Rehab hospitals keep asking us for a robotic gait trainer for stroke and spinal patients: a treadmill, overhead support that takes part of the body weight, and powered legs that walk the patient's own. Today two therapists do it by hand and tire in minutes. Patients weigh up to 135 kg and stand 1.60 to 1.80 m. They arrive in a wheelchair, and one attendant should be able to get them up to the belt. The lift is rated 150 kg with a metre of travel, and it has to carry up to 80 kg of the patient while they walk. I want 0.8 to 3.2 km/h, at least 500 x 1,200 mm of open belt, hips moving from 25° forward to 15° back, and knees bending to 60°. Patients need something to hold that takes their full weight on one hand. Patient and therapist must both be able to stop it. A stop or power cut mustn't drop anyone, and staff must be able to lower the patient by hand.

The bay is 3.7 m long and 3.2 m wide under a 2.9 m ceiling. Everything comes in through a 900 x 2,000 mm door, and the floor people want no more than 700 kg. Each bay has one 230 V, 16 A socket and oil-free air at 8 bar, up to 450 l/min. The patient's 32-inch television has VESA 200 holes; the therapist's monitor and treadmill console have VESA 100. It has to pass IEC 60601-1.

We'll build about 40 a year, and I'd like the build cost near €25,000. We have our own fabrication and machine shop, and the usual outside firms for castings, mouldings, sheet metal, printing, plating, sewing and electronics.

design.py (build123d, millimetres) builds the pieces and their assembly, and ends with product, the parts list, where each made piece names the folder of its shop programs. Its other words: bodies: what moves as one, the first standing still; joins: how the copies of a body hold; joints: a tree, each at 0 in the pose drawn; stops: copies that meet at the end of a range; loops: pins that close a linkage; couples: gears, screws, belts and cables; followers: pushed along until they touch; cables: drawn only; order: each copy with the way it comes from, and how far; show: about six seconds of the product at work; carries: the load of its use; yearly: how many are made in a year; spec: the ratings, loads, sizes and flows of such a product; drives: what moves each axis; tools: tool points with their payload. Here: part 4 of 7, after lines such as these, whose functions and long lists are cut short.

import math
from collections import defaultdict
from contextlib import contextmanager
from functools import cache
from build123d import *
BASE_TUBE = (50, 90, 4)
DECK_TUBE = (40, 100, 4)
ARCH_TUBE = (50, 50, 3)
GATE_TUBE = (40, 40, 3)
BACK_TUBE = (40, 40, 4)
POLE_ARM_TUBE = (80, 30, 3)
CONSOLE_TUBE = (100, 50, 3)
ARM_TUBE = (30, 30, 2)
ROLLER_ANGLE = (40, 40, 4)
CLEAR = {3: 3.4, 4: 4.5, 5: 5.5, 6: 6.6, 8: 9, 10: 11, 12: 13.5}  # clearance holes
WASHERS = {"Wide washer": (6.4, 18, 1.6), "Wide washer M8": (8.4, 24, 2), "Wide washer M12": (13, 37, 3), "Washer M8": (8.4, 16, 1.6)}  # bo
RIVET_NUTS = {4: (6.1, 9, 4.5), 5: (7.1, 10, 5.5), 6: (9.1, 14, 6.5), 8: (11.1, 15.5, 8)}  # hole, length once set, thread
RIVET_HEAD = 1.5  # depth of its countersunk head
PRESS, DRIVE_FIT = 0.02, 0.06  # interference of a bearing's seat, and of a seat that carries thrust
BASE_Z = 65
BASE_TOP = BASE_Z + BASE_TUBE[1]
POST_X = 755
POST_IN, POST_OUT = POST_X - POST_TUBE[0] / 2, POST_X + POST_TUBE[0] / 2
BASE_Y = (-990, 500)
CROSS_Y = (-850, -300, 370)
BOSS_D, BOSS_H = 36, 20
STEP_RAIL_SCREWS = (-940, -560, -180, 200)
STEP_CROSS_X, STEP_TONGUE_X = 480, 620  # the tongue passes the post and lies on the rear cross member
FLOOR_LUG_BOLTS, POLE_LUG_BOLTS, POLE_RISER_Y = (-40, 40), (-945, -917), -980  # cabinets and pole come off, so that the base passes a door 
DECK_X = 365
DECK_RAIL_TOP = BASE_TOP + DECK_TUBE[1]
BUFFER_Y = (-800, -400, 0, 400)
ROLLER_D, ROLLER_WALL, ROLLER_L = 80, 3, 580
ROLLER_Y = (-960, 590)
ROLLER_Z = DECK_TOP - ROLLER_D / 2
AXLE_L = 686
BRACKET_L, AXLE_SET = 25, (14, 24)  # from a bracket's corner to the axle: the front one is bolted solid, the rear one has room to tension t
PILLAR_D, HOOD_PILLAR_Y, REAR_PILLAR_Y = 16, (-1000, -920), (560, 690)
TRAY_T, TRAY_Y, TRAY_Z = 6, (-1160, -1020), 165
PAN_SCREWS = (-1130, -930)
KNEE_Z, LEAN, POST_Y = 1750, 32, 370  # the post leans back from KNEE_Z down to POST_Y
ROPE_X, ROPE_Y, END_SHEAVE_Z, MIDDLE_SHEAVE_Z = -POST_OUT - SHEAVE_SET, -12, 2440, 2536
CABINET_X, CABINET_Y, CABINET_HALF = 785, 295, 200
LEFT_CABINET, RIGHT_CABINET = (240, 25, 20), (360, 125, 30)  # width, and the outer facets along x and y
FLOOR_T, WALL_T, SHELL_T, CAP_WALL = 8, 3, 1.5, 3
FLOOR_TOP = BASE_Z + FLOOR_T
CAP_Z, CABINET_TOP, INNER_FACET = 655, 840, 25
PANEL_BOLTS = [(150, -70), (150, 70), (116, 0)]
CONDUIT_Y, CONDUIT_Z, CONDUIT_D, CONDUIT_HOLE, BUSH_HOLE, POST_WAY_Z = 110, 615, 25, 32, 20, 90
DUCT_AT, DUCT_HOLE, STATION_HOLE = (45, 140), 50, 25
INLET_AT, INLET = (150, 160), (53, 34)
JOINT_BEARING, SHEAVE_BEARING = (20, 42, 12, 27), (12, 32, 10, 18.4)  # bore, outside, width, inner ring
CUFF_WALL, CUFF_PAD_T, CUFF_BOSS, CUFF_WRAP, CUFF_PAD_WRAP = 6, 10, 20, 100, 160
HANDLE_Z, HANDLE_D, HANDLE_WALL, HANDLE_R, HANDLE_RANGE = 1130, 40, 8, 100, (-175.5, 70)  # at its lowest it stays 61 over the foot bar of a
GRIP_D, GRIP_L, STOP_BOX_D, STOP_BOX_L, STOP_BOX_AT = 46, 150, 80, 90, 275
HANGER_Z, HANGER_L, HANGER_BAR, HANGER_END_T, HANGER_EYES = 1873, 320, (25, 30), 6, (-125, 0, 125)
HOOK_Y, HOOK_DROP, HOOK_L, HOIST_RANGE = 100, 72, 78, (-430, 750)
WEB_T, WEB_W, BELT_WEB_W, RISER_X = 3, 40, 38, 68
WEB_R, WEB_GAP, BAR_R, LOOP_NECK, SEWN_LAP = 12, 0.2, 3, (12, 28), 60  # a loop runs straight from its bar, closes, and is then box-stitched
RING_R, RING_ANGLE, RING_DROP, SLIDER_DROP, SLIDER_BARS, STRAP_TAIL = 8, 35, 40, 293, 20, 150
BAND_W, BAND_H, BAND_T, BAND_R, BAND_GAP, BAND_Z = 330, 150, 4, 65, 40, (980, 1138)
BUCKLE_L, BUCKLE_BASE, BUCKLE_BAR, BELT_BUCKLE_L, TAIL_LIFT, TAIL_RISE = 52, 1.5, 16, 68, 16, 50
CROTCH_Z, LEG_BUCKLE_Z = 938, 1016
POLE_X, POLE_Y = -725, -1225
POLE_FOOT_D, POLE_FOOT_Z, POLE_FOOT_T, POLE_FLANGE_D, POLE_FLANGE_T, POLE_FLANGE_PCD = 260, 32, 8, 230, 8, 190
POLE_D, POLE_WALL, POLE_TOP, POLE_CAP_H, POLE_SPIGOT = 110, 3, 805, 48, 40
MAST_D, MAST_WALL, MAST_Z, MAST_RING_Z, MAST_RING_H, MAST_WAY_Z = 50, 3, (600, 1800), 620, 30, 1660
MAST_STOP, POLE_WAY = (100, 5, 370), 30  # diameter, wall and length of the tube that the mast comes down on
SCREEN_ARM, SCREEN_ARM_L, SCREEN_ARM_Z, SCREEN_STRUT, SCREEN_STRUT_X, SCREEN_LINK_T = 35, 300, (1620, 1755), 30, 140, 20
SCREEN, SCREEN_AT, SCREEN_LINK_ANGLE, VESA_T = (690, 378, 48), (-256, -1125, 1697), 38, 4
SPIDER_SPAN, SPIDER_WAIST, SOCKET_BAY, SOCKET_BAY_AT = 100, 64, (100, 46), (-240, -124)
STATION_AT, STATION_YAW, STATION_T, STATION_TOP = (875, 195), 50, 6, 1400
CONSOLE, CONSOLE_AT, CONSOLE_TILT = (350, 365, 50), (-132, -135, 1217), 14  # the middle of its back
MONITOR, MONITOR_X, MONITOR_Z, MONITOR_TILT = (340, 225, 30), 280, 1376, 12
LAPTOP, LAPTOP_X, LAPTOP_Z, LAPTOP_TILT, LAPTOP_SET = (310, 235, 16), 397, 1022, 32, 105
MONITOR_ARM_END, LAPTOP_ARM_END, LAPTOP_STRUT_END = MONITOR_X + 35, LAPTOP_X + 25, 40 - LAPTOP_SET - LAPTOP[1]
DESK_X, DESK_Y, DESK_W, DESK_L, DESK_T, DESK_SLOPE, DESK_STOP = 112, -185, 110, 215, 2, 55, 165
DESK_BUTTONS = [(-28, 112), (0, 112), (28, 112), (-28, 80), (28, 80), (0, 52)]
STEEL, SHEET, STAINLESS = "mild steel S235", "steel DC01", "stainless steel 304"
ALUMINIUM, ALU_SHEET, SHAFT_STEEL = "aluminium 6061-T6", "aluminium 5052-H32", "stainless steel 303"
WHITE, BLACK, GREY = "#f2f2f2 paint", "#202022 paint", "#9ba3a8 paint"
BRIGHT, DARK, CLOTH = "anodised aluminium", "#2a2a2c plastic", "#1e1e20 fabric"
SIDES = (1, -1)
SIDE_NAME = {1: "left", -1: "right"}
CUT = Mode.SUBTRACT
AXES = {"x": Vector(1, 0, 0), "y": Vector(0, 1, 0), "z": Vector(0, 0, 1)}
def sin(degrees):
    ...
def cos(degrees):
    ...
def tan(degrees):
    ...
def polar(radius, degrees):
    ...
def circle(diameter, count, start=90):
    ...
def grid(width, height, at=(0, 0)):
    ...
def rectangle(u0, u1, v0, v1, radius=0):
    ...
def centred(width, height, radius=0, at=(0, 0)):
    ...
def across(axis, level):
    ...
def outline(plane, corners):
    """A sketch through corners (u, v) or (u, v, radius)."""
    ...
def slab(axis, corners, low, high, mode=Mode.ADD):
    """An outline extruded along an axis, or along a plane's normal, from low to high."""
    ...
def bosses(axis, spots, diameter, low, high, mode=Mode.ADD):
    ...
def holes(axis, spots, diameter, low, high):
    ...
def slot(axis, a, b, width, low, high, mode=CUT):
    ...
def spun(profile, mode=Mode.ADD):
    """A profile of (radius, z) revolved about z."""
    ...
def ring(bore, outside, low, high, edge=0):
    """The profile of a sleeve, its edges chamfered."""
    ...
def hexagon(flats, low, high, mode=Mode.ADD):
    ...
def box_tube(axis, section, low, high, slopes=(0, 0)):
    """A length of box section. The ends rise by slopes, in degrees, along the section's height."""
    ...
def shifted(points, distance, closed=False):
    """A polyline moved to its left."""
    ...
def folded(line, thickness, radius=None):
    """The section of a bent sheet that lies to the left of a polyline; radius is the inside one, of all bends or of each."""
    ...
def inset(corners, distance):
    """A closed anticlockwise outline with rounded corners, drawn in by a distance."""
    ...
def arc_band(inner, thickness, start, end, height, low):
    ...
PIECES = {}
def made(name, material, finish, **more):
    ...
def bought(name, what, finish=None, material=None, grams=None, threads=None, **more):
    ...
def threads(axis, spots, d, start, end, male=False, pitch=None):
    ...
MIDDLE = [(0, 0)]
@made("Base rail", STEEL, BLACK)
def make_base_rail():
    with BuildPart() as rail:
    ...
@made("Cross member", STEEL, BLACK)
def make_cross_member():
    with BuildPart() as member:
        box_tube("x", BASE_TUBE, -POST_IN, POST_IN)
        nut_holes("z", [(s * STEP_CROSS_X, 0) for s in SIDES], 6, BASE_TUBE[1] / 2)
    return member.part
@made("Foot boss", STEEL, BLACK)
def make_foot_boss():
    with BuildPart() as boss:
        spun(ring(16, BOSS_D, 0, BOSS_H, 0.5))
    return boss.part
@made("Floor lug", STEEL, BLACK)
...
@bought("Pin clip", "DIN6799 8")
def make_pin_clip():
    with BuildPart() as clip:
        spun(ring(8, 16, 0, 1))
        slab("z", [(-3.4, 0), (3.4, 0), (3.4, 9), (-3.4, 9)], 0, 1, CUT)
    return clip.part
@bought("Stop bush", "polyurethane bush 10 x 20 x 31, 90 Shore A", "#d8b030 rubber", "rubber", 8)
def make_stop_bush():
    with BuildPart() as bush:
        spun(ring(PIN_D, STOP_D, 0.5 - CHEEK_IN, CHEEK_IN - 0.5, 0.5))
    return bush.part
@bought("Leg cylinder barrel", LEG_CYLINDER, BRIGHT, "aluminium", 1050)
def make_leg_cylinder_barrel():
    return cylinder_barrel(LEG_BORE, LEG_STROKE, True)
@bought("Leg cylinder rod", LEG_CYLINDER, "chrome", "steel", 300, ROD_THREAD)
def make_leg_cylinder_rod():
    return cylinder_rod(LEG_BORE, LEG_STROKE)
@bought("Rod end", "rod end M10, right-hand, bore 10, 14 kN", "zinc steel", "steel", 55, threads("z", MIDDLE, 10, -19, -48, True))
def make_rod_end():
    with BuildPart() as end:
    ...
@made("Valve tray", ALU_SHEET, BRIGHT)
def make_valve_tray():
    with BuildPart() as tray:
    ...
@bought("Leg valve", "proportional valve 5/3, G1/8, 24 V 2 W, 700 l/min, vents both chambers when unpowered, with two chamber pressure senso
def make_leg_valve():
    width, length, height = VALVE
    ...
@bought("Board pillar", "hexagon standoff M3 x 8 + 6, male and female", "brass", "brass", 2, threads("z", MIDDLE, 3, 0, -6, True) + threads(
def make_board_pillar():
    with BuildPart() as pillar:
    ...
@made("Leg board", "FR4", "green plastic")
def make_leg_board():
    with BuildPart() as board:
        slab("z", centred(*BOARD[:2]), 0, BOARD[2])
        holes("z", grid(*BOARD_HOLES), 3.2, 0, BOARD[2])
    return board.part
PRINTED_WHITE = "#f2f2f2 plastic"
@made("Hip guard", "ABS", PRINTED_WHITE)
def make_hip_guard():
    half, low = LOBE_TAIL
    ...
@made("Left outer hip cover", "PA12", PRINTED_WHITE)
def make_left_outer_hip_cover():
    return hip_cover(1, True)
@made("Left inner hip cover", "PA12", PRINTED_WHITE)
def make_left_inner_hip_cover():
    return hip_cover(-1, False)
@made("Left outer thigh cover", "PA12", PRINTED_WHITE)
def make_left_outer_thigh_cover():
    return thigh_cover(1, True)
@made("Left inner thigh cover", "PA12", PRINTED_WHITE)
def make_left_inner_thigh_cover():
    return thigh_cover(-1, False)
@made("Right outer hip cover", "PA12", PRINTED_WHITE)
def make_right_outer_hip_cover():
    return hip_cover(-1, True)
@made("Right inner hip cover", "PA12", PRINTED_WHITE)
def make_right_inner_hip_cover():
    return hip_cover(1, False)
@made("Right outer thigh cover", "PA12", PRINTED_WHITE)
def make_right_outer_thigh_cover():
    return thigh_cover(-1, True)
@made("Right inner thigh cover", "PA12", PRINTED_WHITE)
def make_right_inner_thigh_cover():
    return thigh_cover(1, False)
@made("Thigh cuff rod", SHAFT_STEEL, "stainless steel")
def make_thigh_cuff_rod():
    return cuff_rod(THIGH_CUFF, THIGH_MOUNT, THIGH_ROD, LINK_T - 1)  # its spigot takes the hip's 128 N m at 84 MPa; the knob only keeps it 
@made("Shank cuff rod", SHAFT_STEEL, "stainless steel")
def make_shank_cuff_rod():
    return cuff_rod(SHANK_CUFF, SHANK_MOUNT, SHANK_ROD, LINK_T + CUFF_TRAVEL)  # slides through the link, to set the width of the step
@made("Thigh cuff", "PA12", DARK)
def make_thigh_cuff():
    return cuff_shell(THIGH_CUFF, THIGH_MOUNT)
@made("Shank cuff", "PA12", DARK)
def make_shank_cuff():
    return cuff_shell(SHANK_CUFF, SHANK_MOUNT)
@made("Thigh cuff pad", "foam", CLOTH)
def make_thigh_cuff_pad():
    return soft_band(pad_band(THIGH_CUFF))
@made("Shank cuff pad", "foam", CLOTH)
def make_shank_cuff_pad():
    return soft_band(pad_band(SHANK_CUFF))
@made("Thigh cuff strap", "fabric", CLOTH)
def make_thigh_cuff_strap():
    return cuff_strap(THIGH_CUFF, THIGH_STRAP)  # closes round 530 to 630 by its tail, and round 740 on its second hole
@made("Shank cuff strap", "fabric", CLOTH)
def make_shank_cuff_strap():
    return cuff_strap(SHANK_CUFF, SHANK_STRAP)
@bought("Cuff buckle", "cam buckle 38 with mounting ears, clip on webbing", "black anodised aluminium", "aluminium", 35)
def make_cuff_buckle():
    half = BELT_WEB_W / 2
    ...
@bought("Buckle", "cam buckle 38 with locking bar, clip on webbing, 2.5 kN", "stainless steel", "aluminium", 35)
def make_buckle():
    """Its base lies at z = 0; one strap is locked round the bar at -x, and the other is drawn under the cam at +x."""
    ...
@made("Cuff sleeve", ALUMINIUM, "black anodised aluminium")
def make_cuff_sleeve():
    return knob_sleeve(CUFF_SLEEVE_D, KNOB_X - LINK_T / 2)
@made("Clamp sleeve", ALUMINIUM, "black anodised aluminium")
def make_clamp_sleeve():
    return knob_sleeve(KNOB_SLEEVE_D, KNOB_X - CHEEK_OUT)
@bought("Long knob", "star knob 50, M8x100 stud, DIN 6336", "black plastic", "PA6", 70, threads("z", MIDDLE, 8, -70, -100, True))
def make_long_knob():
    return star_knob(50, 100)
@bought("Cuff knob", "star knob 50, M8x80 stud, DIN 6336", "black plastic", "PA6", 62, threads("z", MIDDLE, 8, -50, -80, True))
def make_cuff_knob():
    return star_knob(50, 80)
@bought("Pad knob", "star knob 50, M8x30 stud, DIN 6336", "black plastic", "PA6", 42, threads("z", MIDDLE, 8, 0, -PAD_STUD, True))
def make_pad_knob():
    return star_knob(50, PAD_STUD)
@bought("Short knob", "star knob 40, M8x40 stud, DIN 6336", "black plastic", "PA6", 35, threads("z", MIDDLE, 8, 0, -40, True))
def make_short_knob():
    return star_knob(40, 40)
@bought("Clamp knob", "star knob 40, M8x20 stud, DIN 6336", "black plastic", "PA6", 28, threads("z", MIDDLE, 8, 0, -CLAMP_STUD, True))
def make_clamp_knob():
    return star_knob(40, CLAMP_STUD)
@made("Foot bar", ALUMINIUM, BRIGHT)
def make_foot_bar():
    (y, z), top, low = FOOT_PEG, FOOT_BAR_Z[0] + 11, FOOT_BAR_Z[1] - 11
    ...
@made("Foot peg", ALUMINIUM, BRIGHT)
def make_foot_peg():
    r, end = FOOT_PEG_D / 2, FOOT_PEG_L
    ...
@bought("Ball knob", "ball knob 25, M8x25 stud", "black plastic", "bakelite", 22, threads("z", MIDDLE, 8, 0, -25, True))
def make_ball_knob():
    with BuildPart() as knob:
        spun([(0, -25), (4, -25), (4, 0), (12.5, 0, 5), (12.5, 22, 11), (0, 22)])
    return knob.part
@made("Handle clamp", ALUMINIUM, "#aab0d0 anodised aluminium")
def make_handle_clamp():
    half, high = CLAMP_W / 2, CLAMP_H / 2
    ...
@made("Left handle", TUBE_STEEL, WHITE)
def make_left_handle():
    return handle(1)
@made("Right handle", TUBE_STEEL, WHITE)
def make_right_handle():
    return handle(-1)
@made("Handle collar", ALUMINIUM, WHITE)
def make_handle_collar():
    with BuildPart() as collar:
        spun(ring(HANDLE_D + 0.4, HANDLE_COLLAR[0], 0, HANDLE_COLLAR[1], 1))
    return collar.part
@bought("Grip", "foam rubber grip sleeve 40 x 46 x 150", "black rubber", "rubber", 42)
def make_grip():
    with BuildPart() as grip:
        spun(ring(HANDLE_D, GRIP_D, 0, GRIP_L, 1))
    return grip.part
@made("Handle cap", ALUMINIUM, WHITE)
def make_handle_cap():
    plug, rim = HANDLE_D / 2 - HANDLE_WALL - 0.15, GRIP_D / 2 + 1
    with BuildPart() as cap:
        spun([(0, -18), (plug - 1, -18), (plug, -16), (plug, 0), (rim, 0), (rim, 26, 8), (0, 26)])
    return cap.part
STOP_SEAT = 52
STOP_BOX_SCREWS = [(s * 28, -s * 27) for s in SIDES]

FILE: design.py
def stop_box(upper):
    half = STOP_BOX_D / 2
    with BuildPart() as box:
        slab("x", [(-half, -30, 26), (half, -30, 26), (half, STOP_SEAT, 22), (-half, STOP_SEAT, 22)], -STOP_BOX_L / 2, STOP_BOX_L / 2)
        fillet(box.edges().filter_by(Plane.YZ), 8)
        holes("x", MIDDLE, HANDLE_D, -STOP_BOX_L, STOP_BOX_L)
        split(bisect_by=Plane.XY.offset(0.4 if upper else -0.4), keep=Keep.TOP if upper else Keep.BOTTOM)
        if upper:
            slab("z", centred(36, 60, 8), 0, STOP_SEAT - 3, CUT)
            holes("z", MIDDLE, 16.3, 0, STOP_SEAT)
            holes("z", STOP_BOX_SCREWS, 3.3, 0, 20)
        else:
            slab("z", centred(36, 60, 8), -14, 0, CUT)
            holes("z", STOP_BOX_SCREWS, CLEAR[4], -30, 0)
            holes("z", STOP_BOX_SCREWS, 9.5, -30, -10)
    return box.part


@made("Stop box top", "PA12", PRINTED_WHITE)
def make_stop_box_top():
    return stop_box(True)


@made("Stop box bottom", "PA12", PRINTED_WHITE)
def make_stop_box_bottom():
    return stop_box(False)


STOP_BUTTON = "emergency stop button 16 mm, 36 mm head, twist release, 2 NC"


@bought("Stop button body", STOP_BUTTON, "black plastic", "PA6", 14, threads("z", MIDDLE, 16, 0, -12, True, 1))
def make_stop_button_body():
    with BuildPart() as body:
        spun([(0, -27), (7, -27), (7, -12), (8, -12), (8, 0), (11, 0), (11, 6), (0, 6)])
    return body.part


@bought("Stop button head", STOP_BUTTON, "#d02020 plastic", "PA6", 8)
def make_stop_button_head():
    with BuildPart() as head:
        spun([(0, 6), (6, 6), (6, 10), (18, 10), (18, 24, 6), (0, 24)])
    return head.part


@bought("Switch nut", "hex lock nut M16x1, 19 across flats, 2.5 high", "brass", "brass", 3, threads("z", MIDDLE, 16, 0, 2.5, pitch=1))
def make_switch_nut():
    with BuildPart() as nut:
        hexagon(19, 0, 2.5)
        holes("z", MIDDLE, 16, 0, 2.5)
    return nut.part


# ---- Hanger and harness


@made("Hanger bar", STEEL, BLACK)
def make_hanger_bar():
    with BuildPart() as bar:
        slab("x", centred(*HANGER_BAR), -HANGER_L / 2, HANGER_L / 2)
        holes("z", [(x, 0) for x in HANGER_EYES], 10, -HANGER_BAR[1], HANGER_BAR[1])
    return bar.part


@made("Hanger end", STEEL, BLACK)
def make_hanger_end():
    low = -HOOK_DROP - 11
    with BuildPart() as end:
        slab("x", [(-HOOK_Y - 28, low, 9), (HOOK_Y + 28, low, 9), (24, 20, 15), (-24, 20, 15)], 0, HANGER_END_T)
        slab("x", [(26 - HOOK_Y, low + 16, 4), (HOOK_Y - 26, low + 16, 4), (26, -22, 8), (-26, -22, 8)], 0, HANGER_END_T, CUT)
        holes("x", [(s * HOOK_Y, -HOOK_DROP) for s in SIDES], CLEAR[6], 0, HANGER_END_T)
    return end.part


JAW = 8  # half the width of a swivel's jaw


@bought("Swivel", "jaw and jaw swivel 6, stainless steel, 300 kg", "stainless steel", "steel", 110)
def make_swivel():
    with BuildPart() as swivel:
        slab("x", [(-7, -22, 3), (7, -22, 3), (7, 8, 6), (-7, 8, 6)], -JAW, JAW)
        slab("y", [(-7, -HOOK_L - 8, 6), (7, -HOOK_L - 8, 6), (7, 26 - HOOK_L, 3), (-7, 26 - HOOK_L, 3)], -JAW, JAW)
        spun([(0, 25 - HOOK_L), (4, 25 - HOOK_L), (4, -45), (8, -43), (8, -31), (4, -29), (4, -21), (0, -21)])
        slab("z", centred(HANGER_END_T, 30), -13, 10, CUT)
        slab("z", centred(30, 2 * BAR_R + 0.4), -HOOK_L - 10, 17 - HOOK_L, CUT)
        for axis, z in (("x", 0), ("y", -HOOK_L)):
            holes(axis, [(0, z)], CLEAR[6], -JAW, JAW)
    return swivel.part


@bought("Delta ring", "welded delta ring 6 for 40 webbing, stainless steel 316, 300 kg", "stainless steel", "steel", 34)
def make_delta_ring():
    """It hangs on a pin of 6 that lies along y, through the origin."""
    apex = 2 * BAR_R - RING_R + RING_R / sin(RING_ANGLE)
    half = (apex + RING_DROP) * tan(RING_ANGLE)
    with BuildPart() as delta:
        path = outline(Plane.XZ, [(-half, -RING_DROP, RING_R), (half, -RING_DROP, RING_R), (0, apex, RING_R)]).face().outer_wire()
        with BuildSketch(Plane(path @ 0, z_dir=path % 0)) as wire:
            Circle(BAR_R)
        sweep(wire.sketch, path)
    return delta.part


BAND_BUCKLES = ((25, 75, 125), (131,))
RISER_TOP = ((HANGER_L + HANGER_END_T) / 2, HANGER_Z - HOOK_DROP - HOOK_L)
RISER_KNEE = (RISER_X, BAND_Z[1] + BAND_H)
RISER_LEAN = math.degrees(math.atan2(RISER_TOP[0] - RISER_KNEE[0], RISER_TOP[1] - RISER_KNEE[1]))
RISER_FRAME = Pos(RISER_TOP[0], 0, RISER_TOP[1]) * Rot(0, RISER_LEAN, 0)  # on the swivel's lower pin, z up the strap
SLIDER_Z = [way * SLIDER_BARS / 2 - SLIDER_DROP for way in SIDES]
LOOP_RADII = (BAR_R, BAR_R, WEB_R, WEB_R)


def sewn_loop(bar, face):
    """A strap's inside, up over a bar at (0, bar) and back down onto the strap, whose face lies at face."""
    straight, shut = (bar - run for run in LOOP_NECK)
    return [(-BAR_R, bar + BAR_R), (BAR_R, bar + BAR_R), (BAR_R, straight), (face + WEB_GAP, shut), (face + WEB_GAP, shut - SEWN_LAP)]


def looped_end(bar, face, start):
    """The same, for a strap that first steps aside to pass the bar."""
    straight, shut = (bar - run for run in LOOP_NECK)
    return folded([(face, start), (face, shut), (-BAR_R, straight), *sewn_loop(bar, face)], WEB_T, (WEB_R, WEB_R, *LOOP_RADII))


@made("Hanger strap", "fabric", CLOTH)
def make_hanger_strap():
    low = SLIDER_Z[0] - BAR_R
    line = [(BAR_R, SLIDER_Z[0] + STRAP_TAIL), (BAR_R, low), (-BAR_R, low), *sewn_loop(-RING_DROP, -BAR_R)]
    with BuildPart() as strap:  # polyester webbing for 15 kN: sewn round the delta ring, and drawn back through the slider
        slab("x", folded(line, WEB_T, (BAR_R, BAR_R, *LOOP_RADII)), -WEB_W / 2, WEB_W / 2)
    return strap.part


@made("Riser", "fabric", CLOTH)
def make_riser():
    start = SLIDER_Z[1] - LOOP_NECK[1] - SEWN_LAP
    end = (RISER_FRAME * Pos(0, 0, start)).position
    line = [(RISER_X, BAND_Z[0]), RISER_KNEE, (end.X, end.Z)]
    with BuildPart() as strap:  # the same webbing, sewn round the slider's lower bar, and down both bands
        slab("y", shifted(line, -WEB_W / 2) + shifted(line, WEB_W / 2)[::-1], -WEB_T / 2, WEB_T / 2)
        slab(Plane(RISER_FRAME * Plane.YZ.location), looped_end(SLIDER_Z[1], WEB_T / 2, start), -WEB_W / 2, WEB_W / 2)
    return strap.part


@made("Riser pad", "foam", CLOTH)
def make_riser_pad():
    with BuildPart() as pad:
        slab("y", rectangle(-24, 24, SLIDER_Z[0] + 13, -RING_DROP - 2, 10), -CUFF_PAD_T, 0)
    return pad.part


@bought("Slider", "webbing adjuster clip 40 with a knurled sliding bar, steel, 10 kN", "stainless steel", "steel", 60)
def make_slider():
    half, bar, tail = WEB_W / 2 + 0.5, SLIDER_BARS / 2, BAR_R + WEB_T
    with BuildPart() as slider:  # the load draws the upper bar up, which jams the tail under the bridge; drawn as one
        for s in SIDES:
            slab("x", rectangle(-tail, tail + 3, -bar - 8, bar + 8, 3), s * half, s * (half + 3.5))
        bosses("x", [(0, s * bar) for s in SIDES], 2 * BAR_R, -half, half)
        slab("x", rectangle(tail - 0.1, tail + 3, bar, bar + 5), -half, half)
    return slider.part


BELT_END, BELT_TURN = RISER_X + WEB_W / 2, 2 * (BAR_R + WEB_T)


@made("Harness belt", "fabric", CLOTH)
def make_harness_belt():
    turn, lies, side = BUCKLE_BAR - BELT_TURN / 2, -2 * WEB_T - WEB_GAP, BAND_W / 2 + WEB_T + WEB_GAP
    line = [(BELT_END, 0), (turn, 0), (turn, -BELT_TURN), (40, -BELT_TURN), (56, lies), (side, lies), (side, 125)]
    with BuildPart() as belt:  # sewn on over a front riser; its tail of 250 lies back round the band, and a pair lets the harness out from 910 to 1330
        slab("z", folded(line, WEB_T, (*LOOP_RADII, BAND_R + BAND_T)), -BELT_WEB_W / 2, BELT_WEB_W / 2)
    return belt.part


@bought("Belt buckle", "side-release buckle 38, adjustable at both ends, clip on webbing, 2.5 kN", "black plastic", "acetal (POM)", 30)
def make_belt_buckle():
    end, half, low = BELT_BUCKLE_L / 2, BELT_WEB_W / 2 + 0.2, BUCKLE_BASE + WEB_T
    with BuildPart() as buckle:  # its two halves are drawn shut as one
        slab("y", rectangle(-end, end, 0, BUCKLE_BASE + BELT_TURN + 2.5, 1.5), -half - 2.8, half + 2.8)
        for s in SIDES:
            slab("z", rectangle(s * 8, s * (BUCKLE_BAR + 1), -half, half), 0, 20, CUT)
            for level in (BUCKLE_BASE, low + 2 * BAR_R):
                slab("y", rectangle(s * 8, s * end, level + 0.1, level + WEB_T - 0.1), -half, half, CUT)
    return buckle.part


@made("Buckle tab", "fabric", CLOTH)
def make_buckle_tab():
    y, z = HARNESS_FRONT - BUCKLE_BASE - WEB_T - BAR_R, LEG_BUCKLE_Z + BUCKLE_BAR
    section = looped_end(0, -BAR_R - BUCKLE_BASE, z - RISER_KNEE[1])
    with BuildPart() as tab:  # a box-stitched loop round a leg strap's buckle; it is sewn to the front riser up to the harness's top
        slab("x", [(y - u, z - v, radius) for u, v, radius in section], -BELT_WEB_W / 2, BELT_WEB_W / 2)
    return tab.part


@made("Leg strap", "fabric", CLOTH)
def make_leg_strap():
    back, front, fold = ROPE_Y + HOOK_Y - WEB_T / 2 - BAND_T - WEB_T, HARNESS_FRONT - BUCKLE_BASE, -TAIL_LIFT - BELT_TURN
    tail = [(front + y, LEG_BUCKLE_Z - x) for x, y in (*BUCKLE_TAIL, (-70, -TAIL_LIFT), (-70, fold), (30, fold))]
    line = [(back, BAND_Z[0] + 90), (back, BAND_Z[0] - 4), (30, CROTCH_Z + WEB_T), (-55, CROTCH_Z + WEB_T), (front, BAND_Z[0] - 7), *tail]
    with BuildPart() as strap:  # carries the patient's weight from the rear riser to a buckle on the front one; its tail lets it out by 150
        slab("x", folded(line, WEB_T, (*[WEB_R] * 6, BAR_R, BAR_R)), -BELT_WEB_W / 2, BELT_WEB_W / 2)
    return strap.part


@made("Harness band", "fabric", CLOTH)
def make_harness_band():
    x, y = BAND_W / 2, HOOK_Y - WEB_T / 2
    with BuildPart() as band:  # padded cloth, open at the front
        slab("z", folded([(BAND_GAP / 2, -y), (x, -y), (x, y), (-x, y), (-x, -y), (-BAND_GAP / 2, -y)], BAND_T, BAND_R), 0, BAND_H)
    return band.part


# ---- Screen pole

POLE_FLANGE_Z = POLE_FOOT_Z + POLE_FOOT_T
POLE_BOLTS = circle(POLE_FLANGE_PCD, 4, 45)
POLE_CAP_SCREW_Z = POLE_TOP - POLE_SPIGOT / 2
POLE_ARM_Y = (90, POLE_RISER_Y + GATE_HALF - POLE_Y)
POLE_RING = (POLE_FOOT_D / 2 - 5, 3, 110, 430, POLE_FOOT_Z, 0)


@made("Pole foot", STEEL, BLACK)
def make_pole_foot():
    with BuildPart() as foot:
        bosses("z", MIDDLE, POLE_FOOT_D, 0, POLE_FOOT_T)
        slab("z", rectangle(-POLE_ARM_TUBE[0] / 2, POLE_ARM_TUBE[0] / 2, 0, POLE_RISER_Y - GATE_HALF - POLE_Y - 10), 0, POLE_FOOT_T)
        holes("z", POLE_BOLTS, 8, 0, POLE_FOOT_T)
        holes("z", MIDDLE, POLE_WAY + 10, 0, POLE_FOOT_T)
    return foot.part


@made("Pole foot ring", STEEL, BLACK)
def make_pole_foot_ring():
    with BuildPart() as band:
        arc_band(*POLE_RING)
    return band.part


@made("Pole arm", STEEL, BLACK)
def make_pole_arm():
    with BuildPart() as arm:
        box_tube("y", POLE_ARM_TUBE, *POLE_ARM_Y)
    return arm.part


@made("Pole riser", STEEL, BLACK)
def make_pole_riser():
    return gate_tube("z", POLE_FOOT_Z, BASE_Z - FLOOR_T)


@made("Pole lug", STEEL, BLACK)
def make_pole_lug():
    with BuildPart() as plate:
        slab("z", rectangle(-20, 34, POLE_RISER_Y - GATE_HALF - 4, POLE_LUG_BOLTS[1] + 14, 5), 0, FLOOR_T)
        holes("z", [(0, y) for y in POLE_LUG_BOLTS], CLEAR[8], 0, FLOOR_T)
    return plate.part


@made("Pole flange", STEEL, WHITE)
def make_pole_flange():
    with BuildPart() as plate:
        bosses("z", MIDDLE, POLE_FLANGE_D, 0, POLE_FLANGE_T)
        holes("z", POLE_BOLTS, CLEAR[8], 0, POLE_FLANGE_T)
        holes("z", MIDDLE, POLE_WAY, 0, POLE_FLANGE_T)
    return plate.part


@made("Pole tube", STEEL, WHITE)
def make_pole_tube():
    with BuildPart() as tube:
        spun(ring(POLE_D - 2 * POLE_WALL, POLE_D, POLE_FLANGE_Z + POLE_FLANGE_T, POLE_TOP))
        holes("y", [(0, POLE_CAP_SCREW_Z)], CLEAR[5], -POLE_D, POLE_D)
    return tube.part


POLE_KNOB_Z = POLE_CAP_H - 10


@made("Pole cap", ALUMINIUM, WHITE)
def make_pole_cap():
    bore, spigot, rim, neck = MAST_D / 2 + 0.2, POLE_D / 2 - POLE_WALL - 0.25, POLE_D / 2, 37
    with BuildPart() as cap:
        spun([(bore + 1, -POLE_SPIGOT), (spigot - 1, -POLE_SPIGOT), (spigot, 1 - POLE_SPIGOT), (spigot, 0), (rim, 0), (rim, 4), (neck, 26), (neck, POLE_CAP_H - 1), (neck - 1, POLE_CAP_H), (bore + 0.5, POLE_CAP_H), (bore, POLE_CAP_H - 0.5), (bore, 1 - POLE_SPIGOT)])
        holes("x", [(0, POLE_KNOB_Z)], 8, 0, rim)
        holes("y", [(0, -POLE_SPIGOT / 2)], 5, -rim, rim)
    return cap.part


@bought("Mast plug", "ribbed end plug for a tube of 50 x 3", "black plastic", "LDPE", 9)
def make_mast_plug():
    rib = MAST_D / 2 - MAST_WALL + 0.02
    with BuildPart() as plug:  # its ribs are drawn as they lie in the tube
        spun([(0, 4), (MAST_D / 2, 4, 3), (MAST_D / 2, 0), (rib, 0), (rib, -12), (rib - 1, -14), (rib - 3, -14), (rib - 3, 0), (0, 0)])
    return plug.part


@bought("Mast end bush", "ribbed cable bush for a tube of 50 x 3, bore 36", "black plastic", "LDPE", 7)
def make_mast_end_bush():
    rib = MAST_D / 2 - MAST_WALL + 0.02
    with BuildPart() as bush:  # its ribs are drawn as they lie in the tube
        spun([(18, 4, 2), (MAST_D / 2, 4, 3), (MAST_D / 2, 0), (rib, 0), (rib, -12), (rib - 1, -14), (18, -14)])
    return bush.part


@made("Mast stop", "PVC", "grey plastic")
def make_mast_stop():
    diameter, wall, length = MAST_STOP
    with BuildPart() as tube:  # the mast's guide comes down on it, and the screen's cables lie inside it, 350 under the mast's end
        spun(ring(diameter - 2 * wall, diameter, 0, length))
    return tube.part


@made("Mast", STAINLESS, "chrome")
def make_mast():
    with BuildPart() as tube:
        spun(ring(MAST_D - 2 * MAST_WALL, MAST_D, *MAST_Z))
        holes("x", [(0, z) for z in SCREEN_ARM_Z], CLEAR[8], 0, MAST_D)
        holes("x", [(0, z) for z in SCREEN_ARM_Z], 14, -MAST_D, 0)  # the heads pass through
        holes("y", [(0, MAST_WAY_Z)], BUSH_HOLE, 0, MAST_D)  # for the screen's cable
    return tube.part


@made("Mast guide", "acetal (POM)", "white plastic")
def make_mast_guide():
    with BuildPart() as guide:
        spun(ring(MAST_D + 0.2, POLE_D - 2 * POLE_WALL - 0.8, 0, MAST_RING_H, 1))
        holes("x", [(0, MAST_RING_H / 2)], 8, 0, POLE_D)
    return guide.part


SCREEN_LINK_X = MAST_D / 2 + SCREEN_ARM_L - 20
SCREEN_LINK_L = (SCREEN_AT[1] - 2 * VESA_T - POLE_Y) / sin(SCREEN_LINK_ANGLE)
SCREEN_GAP = SCREEN_ARM_Z[1] - SCREEN_ARM_Z[0] - SCREEN_ARM


@made("Screen arm", ALUMINIUM, BLACK)
def make_screen_arm():
    with BuildPart() as arm:
        slab("x", centred(SCREEN_ARM, SCREEN_ARM), -8, SCREEN_ARM_L)
        holes("z", [(-MAST_D / 2, 0)], MAST_D, -SCREEN_ARM, SCREEN_ARM)  # a saddle for the mast
        holes("x", MIDDLE, 8, -8, 24)
        holes("z", [(SCREEN_LINK_X - MAST_D / 2, 0)], CLEAR[8], -SCREEN_ARM, SCREEN_ARM)
    return arm.part


@made("Screen strut", ALUMINIUM, BLACK)
def make_screen_strut():
    with BuildPart() as strut:
        slab("z", centred(SCREEN_STRUT, SCREEN_STRUT), 0, SCREEN_GAP)
    return strut.part


@made("Screen link", ALUMINIUM, BLACK)
def make_screen_link():
    half, skew = SCREEN_LINK_T / 2, SCREEN_LINK_T / 2 / tan(SCREEN_LINK_ANGLE)
    with BuildPart() as link:
        slab("z", [(-14, -half), (SCREEN_LINK_L + skew, -half), (SCREEN_LINK_L - skew, half), (-14, half)], 0, SCREEN_GAP)
        for end in (0, SCREEN_GAP - 25):
            holes("z", MIDDLE, 8, end, end + 25)
    return link.part


@made("Screen spider", ALUMINIUM, BLACK)
def make_screen_spider():
    tip, waist = SPIDER_SPAN / 2, SPIDER_WAIST / 2
    arm = [Vector(waist - 6, 0), Vector(tip + 10, tip - 2), Vector(tip - 2, tip + 10)]
    with BuildPart() as spider:
        slab("y", [(*tuple(p.rotate(Axis.Z, turn))[:2], radius) for turn in range(0, 360, 90) for p, radius in zip(arm, (30, 6, 6))], 0, VESA_T)
        holes("y", grid(SPIDER_SPAN - 6, SPIDER_SPAN - 6), 6.6, 0, VESA_T)
    return spider.part


def mounting_plate(corners, spacing, thread):
    with BuildPart() as plate:
        slab("y", corners, 0, VESA_T)
        holes("y", grid(spacing, spacing), CLEAR[thread], 0, VESA_T)
    return plate.part


@made("Screen plate", ALUMINIUM, BLACK)
def make_screen_plate():
    return mounting_plate(centred(230, 250, 10), 200, 6)  # VESA 200


def flat_screen(size, bevel, spacing, thread):
    """Its back lies at y = 0 and its glass faces -y."""
    width, height, depth = size
    with BuildPart() as screen:
        slab("y", centred(width, height), -depth, 0)
        chamfer(screen.edges().group_by(Axis.Y)[-1], bevel)
        slab("y", centred(width - 20, height - 24, 0, (0, 2)), -depth, 1 - depth, CUT)
        holes("y", grid(spacing, spacing), thread, -12, 0)
    return screen.part


@bought("Patient screen", "HD television 32 inch, 230 V 50 W, VESA 200", "#2c2c2e plastic", "ABS", 4500, threads("y", grid(200, 200), 6, 0, -12))
def make_patient_screen():
    x, z = SOCKET_BAY_AT
    with BuildPart() as screen:
        add(flat_screen(SCREEN, 26, 200, 6))
        slab("y", centred(*SOCKET_BAY, 4, SOCKET_BAY_AT), -6, 0, CUT)
        holes("y", grid(18, 22, (x - 26, z)), 8, -14, 0)  # sound and aerial
        for k in (0, 1):
            slab("y", centred(7, 16, 1, (x + 12 + 20 * k, z)), -14, 0, CUT)  # HDMI
    return screen.part


# ---- Operator's station

STATION_Z = CABINET_TOP + STATION_T
STATION_WAY_Z = (STATION_Z + 90, CONSOLE_AT[2] + 70)
STATION = Pos(*STATION_AT) * Rot(0, 0, STATION_YAW)
STATION_HALF = (CONSOLE_TUBE[0] / 2, CONSOLE_TUBE[1] / 2)
CONSOLE_ARM_Y = CONSOLE_AT[1] + VESA_T / cos(CONSOLE_TILT)


def on_station(x, y):
    """A point of the left cabinet, in the station's frame."""
    return tuple((STATION.inverse() * Pos(CABINET_X + x, CABINET_Y + y)).position)[:2]


@made("Station base", STEEL, BLACK)
def make_station_base():
    with BuildPart() as base:
        slab("z", [(-62, -50, 10), (45, -195, 15), (180, -195, 15), (192, 85, 15), (55, 85, 15), (-62, 40, 10)], 0, STATION_T)
        holes("z", [on_station(*spot) for spot in PANEL_BOLTS], CLEAR[8], 0, STATION_T)
        holes("z", [on_station(*STATION_WAY)], 24, 0, STATION_T)
    return base.part


@made("Station post", STEEL, BLACK)
def make_station_post():
    with BuildPart() as post:
        box_tube("z", CONSOLE_TUBE, STATION_Z, STATION_TOP)
        holes("y", [(0, z) for z in STATION_WAY_Z], STATION_HOLE, 0, CONSOLE_TUBE[1])  # cable ways
    return post.part


@made("Console arm", STEEL, BLACK)
def make_console_arm():
    with BuildPart() as arm:
        box_tube("y", GATE_TUBE, CONSOLE_ARM_Y, -STATION_HALF[1], (CONSOLE_TILT, 0))
    return arm.part


@made("Console plate", STEEL, BLACK)
def make_console_plate():
    return mounting_plate(rectangle(-70, 142, -70, 70, 10), 100, 4)  # VESA 100


@made("Monitor plate", STEEL, BLACK)
def make_monitor_plate():
    return mounting_plate(centred(122, 122, 10), 100, 4)  # VESA 100


def station_arm(axis, low, high):
    with BuildPart() as arm:
        box_tube(axis, ARM_TUBE, low, high)
    return arm.part


@made("Monitor arm", STEEL, BLACK)
def make_monitor_arm():
    return station_arm("x", STATION_HALF[0], MONITOR_ARM_END)


@made("Laptop arm", STEEL, BLACK)
def make_laptop_arm():
    return station_arm("x", STATION_HALF[0], LAPTOP_ARM_END)


@made("Laptop strut", STEEL, BLACK)
def make_laptop_strut():
    return station_arm("y", LAPTOP_STRUT_END, -ARM_TUBE[0] / 2)


@made("Laptop tray", SHEET, BLACK)
def make_laptop_tray():
    front = -LAPTOP_SET - LAPTOP[1] - DESK_T
    with BuildPart() as tray:
        slab("x", folded([(front, 18), (front, 0), (-LAPTOP_SET + 5, 0)], DESK_T), -LAPTOP[0] / 2 - 4, LAPTOP[0] / 2 + 4)
    return tray.part


@bought("Laptop", "laptop computer 14 inch, 65 W", "#262628 plastic", "ABS", 1600)
def make_laptop():
    width, depth, thick = LAPTOP
    lid = Plane((0, -8, thick - 4), x_dir=(1, 0, 0), z_dir=(0, -cos(17), sin(17)))
    with BuildPart() as laptop:
        slab("x", [(-depth, 0, 4), (0, 0, 4), (0, thick, 2), (-depth, thick, 2)], -width / 2, width / 2)
        slab("z", centred(width - 30, 110, 3, (0, -85)), thick - 1, thick, CUT)
        for row in range(5):
            slab("z", centred(width - 36, 17, 1, (0, -43 - 21 * row)), thick - 1, thick)
        slab("z", centred(100, 60, 3, (0, 42 - depth)), thick - 0.6, thick, CUT)
        slab(lid, rectangle(-width / 2, width / 2, 0, 190, 5), -3, 3)
        slab(lid, rectangle(8 - width / 2, width / 2 - 8, 20, 182), 2.5, 3, CUT)
    return laptop.part


@bought("Monitor", "touch monitor 15.6 inch, 24 V 12 W, VESA 100", "#1a1a1c plastic", "ABS", 1400, threads("y", grid(100, 100), 4, 0, -12))
def make_monitor():
    return flat_screen(MONITOR, 12, 100, 4)


CONSOLE_UNIT = "treadmill console 24 V, with display, keypad, start and stop keys, and a safety key with 2 NC contacts"
CONSOLE_KEYS = {"Start key": (2, -232), "Stop key": (30, -232), "Mode key": (-26, -232)}


def console_outline():
    w, h = CONSOLE[0] / 2, CONSOLE[1] / 2
    return [(12 - w, -h, 45), (w - 12, -h, 45), (w, h + 8, 35), (0, h + 52, 500), (-w, h + 8, 35)]


@bought("Console case", CONSOLE_UNIT, "#242426 plastic", "ABS", 3200, threads("y", grid(100, 100), 4, 0, -12))
def make_console_case():
    depth, low = CONSOLE[2], -CONSOLE[1] / 2
    with BuildPart() as case:
        slab("y", console_outline(), 4 - depth, 0)
        fillet(case.edges().group_by(Axis.Y)[-1], 14)
        slab("y", [(-70, low + 10), (-66, low - 112, 12), (66, low - 112, 12), (70, low + 10)], 4 - depth, -8)  # keypad
        slab("x", [(4 - depth, low - 14), (-depth - 26, low - 8, 3), (-depth - 30, low + 22, 2), (-depth - 23, low + 22, 2), (-depth - 18, low - 1), (4 - depth, low - 1)], -105, 105)  # ledge
        holes("y", grid(100, 100), 4, -12, 0)
    return case.part


@bought("Console face", CONSOLE_UNIT, "#7c7e80 plastic", "ABS", 500)
def make_console_face():
    front = -CONSOLE[2]
    with BuildPart() as face:
        slab("y", inset(console_outline(), 4), front, front + 4)
        slot("y", (-34, 190), (34, 190), 18, front, front + 4)  # grip
        slab("y", centred(92, 56, 3, (0, 22)), front, front + 4, CUT)
        for x in (-84, -28, 28, 84):
            slab("y", centred(40, 16, 2, (x, 116)), front, front + 2, CUT)
        for s in SIDES:
            slab("y", centred(36, 60, 6, (s * 130, 56)), front, front + 2, CUT)  # loudspeakers
            slab("y", centred(62, 52, 5, (s * 118, -80)), front - 1.5, front)  # quick keys
        slab("y", [(-165, -30), (-50, -30), (-30, -50), (30, -50), (50, -30), (165, -30), (165, -27), (49, -27), (29, -47), (-29, -47), (-49, -27), (-165, -27)], front, front + 1.5, CUT)
    return face.part


@bought("Console display", CONSOLE_UNIT, "#b8bcbe plastic", "acrylic", 60)
def make_console_display():
    with BuildPart() as display:
        slab("y", centred(91, 55, 3, (0, 22)), 1 - CONSOLE[2], 4 - CONSOLE[2])
    return display.part


def console_key(at, width):
    with BuildPart() as key:
        slab("y", centred(width, 26, 4, at), -4 - CONSOLE[2], 4 - CONSOLE[2])
    return key.part


@bought("Start key", CONSOLE_UNIT, "#28a040 plastic", "ABS", 5)
def make_start_key():
    return console_key(CONSOLE_KEYS["Start key"], 24)


@bought("Stop key", CONSOLE_UNIT, "#e02818 plastic", "ABS", 5)
def make_stop_key():
    return console_key(CONSOLE_KEYS["Stop key"], 24)


@bought("Mode key", CONSOLE_UNIT, "#58a8d8 plastic", "ABS", 5)
def make_mode_key():
    return console_key(CONSOLE_KEYS["Mode key"], 24)


@bought("Safety key", CONSOLE_UNIT, "#e02818 plastic", "ABS", 8)
def make_safety_key():
    return console_key((8, -268), 48)


@made("Button desk", SHEET, BLACK)
def make_button_desk():
    half, run, bend = DESK_W / 2, DESK_L * cos(DESK_SLOPE), -2 * DESK_T
    with BuildPart() as desk:
        slab("z", rectangle(-half - bend, half + bend, 5, DESK_L), -DESK_T, 0)
        slab("y", [(-half, bend), (-half, 0, -bend), (half, 0, -bend), (half, bend), (half - DESK_T, bend), (half - DESK_T, -DESK_T, DESK_T), (DESK_T - half, -DESK_T, DESK_T), (DESK_T - half, bend)], 12, DESK_L)
        for s in SIDES:
            slab("x", [(12, bend), (12, -12 * tan(DESK_SLOPE)), polar(run, -DESK_SLOPE), (DESK_L - 8, bend - 6), (DESK_L, bend - 6), (DESK_L, bend)], s * (half - DESK_T), s * half)
        holes("z", [(0, DESK_STOP), *DESK_BUTTONS], 16.3, -DESK_T, 0)
    return desk.part


@bought("Push button", "panel push button 16 mm, momentary, 1 NO, 24 V", "stainless steel", "steel", 14, threads("z", MIDDLE, 16, 0, -12, True, 1))
def make_push_button():
    with BuildPart() as button:
        spun([(0, -22), (7, -22), (7, -12), (8, -12), (8, 0), (9, 0), (9, 2), (6, 2), (6, 3.5), (0, 3.5)])
    return button.part


# ---- Plugs for open tube ends


def tube_plug(section):
    width, height, wall = section
    with BuildPart() as plug:  # its ribs are drawn as they lie in the tube
        slab("z", centred(width, height, 1.5 * wall), 0, 3)
        slab("z", centred(width - 2 * wall + 2 * PRESS, height - 2 * wall + 2 * PRESS, wall / 2), -13, 0)
        slab("z", centred(width - 2 * wall - 4, height - 2 * wall - 4), -13, 0, CUT)
    return plug.part


@bought("Base plug", "ribbed end plug for a tube of 90 x 50 x 4", "black plastic", "LDPE", 18)
def make_base_plug():
    return tube_plug(BASE_TUBE)


@bought("Gate plug", "ribbed end plug for a tube of 40 x 40 x 3", "white plastic", "LDPE", 8)
def make_gate_plug():
    return tube_plug(GATE_TUBE)


@bought("Back post plug", "ribbed end plug for a tube of 40 x 40 x 4", "black plastic", "LDPE", 8)
def make_back_post_plug():
    return tube_plug(BACK_TUBE)


@bought("Beam plug", "ribbed end plug for a tube of 50 x 50 x 3", "white plastic", "LDPE", 11)
def make_beam_plug():
    return tube_plug(ARCH_TUBE)


@bought("Station plug", "ribbed end plug for a tube of 100 x 50 x 3", "black plastic", "LDPE", 20)
def make_station_plug():
    return tube_plug(CONSOLE_TUBE)


@bought("Arm plug", "ribbed end plug for a tube of 30 x 30 x 2", "black plastic", "LDPE", 5)
def make_arm_plug():
    return tube_plug(ARM_TUBE)


# ---- Screws and nuts. A screw without a lock nut goes into its metal thread with medium threadlocker.


def washer(name):
    bore, outside, thickness = WASHERS[name]
    with BuildPart() as disc:
        spun(ring(bore, outside, 0, thickness))
    return disc.part


@bought("Wide washer", "large washer ISO 7093, size 6", "blackened steel", "steel", 3)
def make_wide_washer():
    return washer("Wide washer")


@bought("Wide washer M8", "large washer ISO 7093, size 8", "blackened steel", "steel", 6)
def make_wide_washer_m8():
    return washer("Wide washer M8")


@bought("Wide washer M12", "large washer ISO 7093, size 12", "stainless steel", "steel", 22)
def make_wide_washer_m12():
    return washer("Wide washer M12")


@bought("Washer M8", "ISO7089 M8")
def make_washer_m8():
    return washer("Washer M8")

def rivet_nut(d):
    hole, length, thread = RIVET_NUTS[d]
    body, neck = hole / 2, d / 2 + 0.35
    with BuildPart() as nut:  # at its set length; the collar that folds out behind the wall is left off
        spun([(d / 2, -length), (body, -length), (body, -RIVET_HEAD), (body + RIVET_HEAD, 0), (neck, 0), (neck, thread - length), (d / 2, thread - length)])
    return nut.part


def rivet_nut_entry(d, grams):
    _, length, thread = RIVET_NUTS[d]
    return f"blind rivet nut M{d}, countersunk head, knurled, steel", "zinc steel", "steel", grams, threads("z", MIDDLE, d, thread - length, -length)


@bought("Rivet nut M4", *rivet_nut_entry(4, 1.4))
def make_rivet_nut_m4():
    return rivet_nut(4)


@bought("Rivet nut M5", *rivet_nut_entry(5, 2))
def make_rivet_nut_m5():
    return rivet_nut(5)


@bought("Rivet nut M6", *rivet_nut_entry(6, 4.5))
def make_rivet_nut_m6():
    return rivet_nut(6)


@bought("Rivet nut M8", *rivet_nut_entry(8, 7))
def make_rivet_nut_m8():
    return rivet_nut(8)


HEADS = {
    "ISO4762": {3: (5.5, 3, 2.5), 4: (7, 4, 3), 5: (8.5, 5, 4), 6: (10, 6, 5), 8: (13, 8, 6), 10: (16, 10, 8), 12: (18, 12, 10)},
    "ISO7380": {3: (5.7, 1.65, 2), 4: (7.6, 2.2, 2.5), 5: (9.5, 2.75, 3), 6: (10.5, 3.3, 4), 8: (14, 4.4, 5), 10: (17.5, 5.5, 6)},
}  # head diameter, head height, key
NUTS = {"ISO4032": {16: (24, 14.8)}, "ISO4035": {10: (16, 5)}, "ISO7040": {5: (8, 6.2), 6: (10, 7), 10: (16, 11.4), 12: (18, 14.9)}}  # flats, height


@cache
def make_screw(standard, d, length):
    shank = [(0, -length), (d / 2 - 0.5, -length), (d / 2, 0.5 - length), (d / 2, 0)]
    with BuildPart() as screw:
        if standard == "ISO4026":
            spun([*shank, (0, 0)])
            hexagon(d / 2, -0.4 * d, 0, CUT)
        elif standard == "TAPPING":
            spun([*shank, (0.95 * d, 0), (0.95 * d, 0.7 * d, 0.4 * d), (0, 0.7 * d)])
        else:
            head, high, key = HEADS[standard][d]
            crown = [(head / 2, 0.9 * high), (head / 2 - 0.1 * high, high)] if standard == "ISO4762" else [(head / 2, 0.15 * high), (0.4 * head, 0.65 * high), (0.65 * key, high)]
            spun([*shank, (head / 2, 0), *crown, (0, high)])
            hexagon(key, 0.45 * high, high, CUT)
    return screw.part


@cache
def make_nut(standard, d):
    flats, high = NUTS[standard][d]
    with BuildPart() as nut:
        hexagon(flats, 0, 0.74 * high if standard == "ISO7040" else high)
        bosses("z", MIDDLE, 0.93 * flats, 0, high)
        holes("z", MIDDLE, d, 0, high)
    return nut.part

# ---- Where each copy goes, in the order of assembly

PLACES, BODIES, JOINS, ORDER = defaultdict(list), defaultdict(list, frame=[]), [], [[]]
JOINTS, LOOPS, COUPLES, FOLLOWERS, STOPS, DRIVES = [], [], [], [], [], []
X, Y, Z = (1, 0, 0), (0, 1, 0), (0, 0, 1)
RIGHT, FRONT, DOWN = (-1, 0, 0), (0, -1, 0), (0, 0, -1)
HOME = Location()


def numbers(vector):
    return [round(v, 6) + 0.0 for v in vector]


def point(frame, *at):
    return numbers((frame * Pos(*at)).position)


def heading(frame, way):
    return numbers((frame * Pos(*way)).position - frame.position)


def facing(at, way, sideways=None):
    """A place whose z points along way."""
    return Plane(tuple(at), x_dir=sideways, z_dir=tuple(way)).location


def copy(piece, place, body):
    PLACES[piece].append(place)
    BODIES[body].append(name := f"{piece}-{len(PLACES[piece])}")
    return name


def fit(piece, *places, body="frame", way=Z, travel=60, **step):
    """Puts copies of a piece in place; way, in the piece's own axes, is where they come from."""
    names, steps = [], defaultdict(list)
    for place in places:
        names.append(copy(piece, place, body))
        steps[tuple(heading(place, way))].append(names[-1])
    ORDER[-1].extend({"put": put, **(step or {"from": list(start), "travel": travel})} for start, put in steps.items())
    return names


def fit_unit(*parts, way=Z, travel=60):
    """Puts the parts (piece, place, body) of one bought unit in place together."""
    names = [copy(*part) for part in parts]
    ORDER[-1].append({"put": names, "from": heading(parts[0][1], way), "travel": travel})
    return names


@contextmanager
def aside(name, way=Z, travel=100, frame=HOME):
    """What is fitted within is built on the bench, and then put in place as one."""
    ORDER.append([])
    yield
    steps = ORDER.pop()
    ORDER[-1] += [{"group": name, "steps": steps}, {"put": ["@" + name], "from": heading(frame, way), "travel": travel}]


def join(kind, copies, *others):
    """Joins copies to each list of others: one to all, or else pair by pair."""
    for partners in others:
        count = max(len(copies), len(partners))
        JOINS.extend([copies[k * len(copies) // count], partners[k * len(partners) // count], kind] for k in range(count))
    return copies


SCREWS = {}

def screws(standard, d, length, *places, body="frame", singly=False, sunk=0):
    size = f"{d}x{length}" if standard == "TAPPING" else f"M{d}x{length}"
    name = {"ISO4762": "Cap screw", "ISO7380": "Button screw", "ISO4026": "Set screw", "TAPPING": "Tapping screw"}[standard] + " " + size
    PIECES[name], SCREWS[name] = {"bought": f"{standard} {size}"}, (standard, d, length)
    return [copy for lot in ([[place] for place in places] if singly else [places]) for copy in fit(name, *lot, body=body, travel=length + sunk + 3)]


def washered(name, length, *places, body="frame"):
    """Button screws on washers."""
    bore, _, thickness = WASHERS[name]
    fit(name, *places, body=body, travel=12)
    screws("ISO7380", int(bore), length, *[place * Pos(0, 0, thickness) for place in places], body=body)


def rivet_nuts(d, walls, *places, body="frame"):
    join("crimp", fit(f"Rivet nut M{d}", *places, body=body, travel=20), walls)


def nuts(standard, d, *places, body="frame", travel=20):
    name = {"ISO4032": "Nut", "ISO4035": "Thin nut", "ISO7040": "Nyloc nut"}[standard] + f" M{d}"
    PIECES[name], SCREWS[name] = {"bought": f"{standard} M{d}"}, (standard, d)
    return fit(name, *places, body=body, travel=travel)


def seats(frame, axis, spots, level, way=1):
    """Places on a face across an axis, pointing along it or against it."""
    return [frame * facing(across(axis, level).from_local_coords(spot), AXES[axis] * way) for spot in spots]


def joint(name, kind, on, moves, frame, axis=Z, span=None, **more):
    JOINTS.append({"name": name, "type": kind, "on": on, "moves": moves, "at": point(frame, 0, 0, 0), "axis": heading(frame, axis), **({"range": span} if span else {}), **more})


def stops(name, *ends):
    STOPS.extend({"joint": name, "at": at, "between": [a, b]} for at, a, b in ends)


def bearing(size, place, inner, outer, seat):
    rings = fit_unit((f"Bearing {size} inner", place, inner), (f"Bearing {size} outer", place, outer), travel=20)
    join("press", rings[1:], seat)
    return rings[:1]


def wall_unit(piece, unit, frame, body="frame", screw=8):
    """A boxed unit on a panel whose face is frame's xy."""
    place = frame * Pos(*unit[:2])
    names = fit(piece, place, body=body, travel=30)
    screws("ISO4762", 5, screw, *seats(frame, "z", unit_screws(unit), 2), body=body)
    return names


def earth_stud(place, metal):
    """The stud's foot is masked when the piece is coated."""
    join("weld", fit("Earth stud", place, travel=10), metal)
    fit("Ring terminal", place * Pos(0, 0, STUD_FLANGE), travel=18)
    nuts("ISO7040", 5, place * Pos(0, 0, STUD_FLANGE + RING_T), travel=16)


CABINETS = {1: Pos(CABINET_X, CABINET_Y), -1: Pos(-CABINET_X, CABINET_Y) * Rot(0, 0, 180)}
CABINET_SIZES = {1: LEFT_CABINET, -1: RIGHT_CABINET}
POLE = Pos(POLE_X, POLE_Y)
AIR_INLET = CABINETS[-1] * facing((INLET_AT[0], -CABINET_HALF, INLET_AT[1]), FRONT)
FLOOR_EARTH = CABINETS[1] * facing((70, 60, FLOOR_TOP), Z, Y)
WALL_EARTHS = {s: CABINETS[s] * facing((WALL_T, s * 110, 130), X, Z) for s in SIDES}
SHELL_EARTHS = {s: CABINETS[s] * facing((112, s * (CABINET_HALF - SHELL_T), 100), (0, -s, 0), Z) for s in SIDES}


def outward(side):
    return Rot(0, 0, 0 if side > 0 else 180)


def flipped(side):
    return Rot(0, 0 if side > 0 else 180, 0)


def weld_base():
    rails = fit("Base rail", *[Pos(s * POST_X, 0, BASE_Z + BASE_TUBE[1] / 2) for s in SIDES][:1])
    members = join("weld", fit("Cross member", *[Pos(0, y, BASE_Z + BASE_TUBE[1] / 2) for y in CROSS_Y], travel=100), rails)
    rails += join("weld", fit("Base rail", Pos(-POST_X, 0, BASE_Z + BASE_TUBE[1] / 2), way=RIGHT), members)
    deck = fit("Deck rail", *[Pos(s * DECK_X, 0, BASE_TOP + DECK_TUBE[1] / 2) for s in SIDES])
    join("weld", members, deck[:1], deck[1:])
    join("weld", fit("Motor tray", Pos(0, 0, TRAY_Z), travel=100), deck)
    shelf = ROLLER_Z - JOINT_BEARING[0] / 2 - ROLLER_ANGLE[2]
    join("weld", fit("Roller bracket", *[Pos(s * AXLE_BOLT_X, y - end * reach, shelf) * outward(end) for s in SIDES for y, end, reach in zip(ROLLER_Y, SIDES, AXLE_SET)]), deck)
    for piece, levels in (("Hood pillar", HOOD_PILLAR_Y), ("Rear pillar", REAR_PILLAR_Y)):
        join("weld", fit(piece, *[Pos(s * DECK_X, y, DECK_RAIL_TOP) for s in SIDES for y in levels]), deck)
    join("weld", fit("Post pad", *[Pos(s * POST_OUT, POST_Y, BASE_TOP) * outward(-s) for s in SIDES]), rails, members[2:])
    rivet_nuts(8, rails, *seats(HOME, "z", [(s * POST_X, CABINET_Y + y) for s in SIDES for y in FLOOR_LUG_BOLTS], BASE_Z, -1))
    floors = []
    for s in SIDES:
        lug_at = CABINETS[s] * Pos(POST_X - CABINET_X, 0, BASE_Z - FLOOR_T)
        with aside(f"{SIDE_NAME[s]} floor", DOWN, 30):
            floors += join("weld", fit(f"{SIDE_NAME[s].title()} cabinet floor", CABINETS[s] * Pos(0, 0, BASE_Z)), fit("Floor lug", lug_at, way=DOWN))
        screws("ISO4762", 8, 25, *seats(lug_at, "z", [(0, y) for y in FLOOR_LUG_BOLTS], 0, -1))
    feet = [([(s * POST_X, y) for s in SIDES for y in (CROSS_Y[0] - 30, CROSS_Y[1])], rails), ([(s * 340, y) for y in CROSS_Y[::2] for s in SIDES], members[::2])]
    feet.append(([point(CABINETS[s], *spot)[:2] for s in SIDES for spot in cabinet_feet(CABINET_SIZES[s])], floors))
    for spots, under in feet:
        join("weld", fit("Foot boss", *[Pos(*spot, BASE_Z - BOSS_H) for spot in spots], way=DOWN, travel=30), under)
    pole_bolts = [(-POST_X, y) for y in POLE_LUG_BOLTS]
    rivet_nuts(8, rails[1:], *seats(HOME, "z", pole_bolts, BASE_Z, -1))
    with aside("pole foot", FRONT):
        foot = fit("Pole foot", POLE * Pos(0, 0, POLE_FOOT_Z))
        join("weld", fit("Pole foot ring", POLE, way=DOWN), foot)
        arm = join("weld", fit("Pole arm", POLE * Pos(0, 0, POLE_FOOT_Z - POLE_ARM_TUBE[1] / 2), way=DOWN), foot)
        riser = join("weld", fit("Pole riser", Pos(-POST_X + 10, POLE_RISER_Y)), arm)
        join("weld", fit("Pole lug", Pos(-POST_X, 0, BASE_Z - FLOOR_T)), riser)
    screws("ISO4762", 8, 25, *seats(HOME, "z", pole_bolts, BASE_Z - FLOOR_T, -1))
    earth_stud(FLOOR_EARTH, floors[:1])
    rivet_nuts(6, rails, *[Pos(s * POST_X, y, BASE_TOP) for s in SIDES for y in STEP_RAIL_SCREWS])
    rivet_nuts(6, members, *[Pos(s * STEP_CROSS_X, y, BASE_TOP) for y in CROSS_Y for s in SIDES])
    rivet_nuts(8, deck, *[Pos(s * DECK_X, y, DECK_RAIL_TOP) for s in SIDES for y in BUFFER_Y])
    rivet_nuts(6, deck, *seats(HOME, "z", [(s * DECK_X, y) for s in SIDES for y in PAN_SCREWS], BASE_TOP, -1))
    join("press", fit("Base plug", *[facing((s * POST_X, y, BASE_Z + BASE_TUBE[1] / 2), way, X) for s in SIDES for y, way in zip(BASE_Y, (FRONT, Y))], travel=20), rails)
    join("snap", fit("Floor bush", *[CABINETS[s] * Pos(DUCT_AT[0], way * DUCT_AT[1], BASE_Z) for s in SIDES for way in SIDES], way=DOWN, travel=20), floors)
    for k, spot in enumerate(spot for spots, _ in feet for spot in spots):
        with aside(f"foot {k + 1}", DOWN, 25):
            fit("Levelling foot", Pos(*spot))
            nuts("ISO4032", 16, Pos(*spot, BASE_Z - BOSS_H - NUTS["ISO4032"][16][1]), travel=40)


def build_roller(body, y, driven):
    axis = facing((0, y, ROLLER_Z), X, Y)
    with aside(body):
        tube = fit("Roller tube", axis, body=body)
        ends = [axis * flipped(s) * Pos(0, 0, ROLLER_L / 2) for s in SIDES]
        plugs = [fit("Roller pulley" if driven and s < 0 else "Roller plug", end, body=body) for s, end in zip(SIDES, ends)]
        join("weld", tube, *plugs)
        for end, plug in zip(ends, plugs):
            bearing(6004, end * Pos(0, 0, PLUG_OUT - JOINT_BEARING[2]), "frame", body, plug)
        fit("Roller axle", Pos(0, y, ROLLER_Z), way=X, travel=AXLE_L)
        fit("Joint spacer", *[end * Pos(0, 0, PLUG_OUT) for end in ends], travel=40)
    end, reach, length = (-1, AXLE_SET[0], 25) if driven else (1, AXLE_SET[1], 35)
    screws("ISO4762", 8, length, *seats(HOME, "y", [(s * AXLE_BOLT_X, ROLLER_Z) for s in SIDES], y + end * reach, end))
    return axis, tube[0], plugs[1][0]
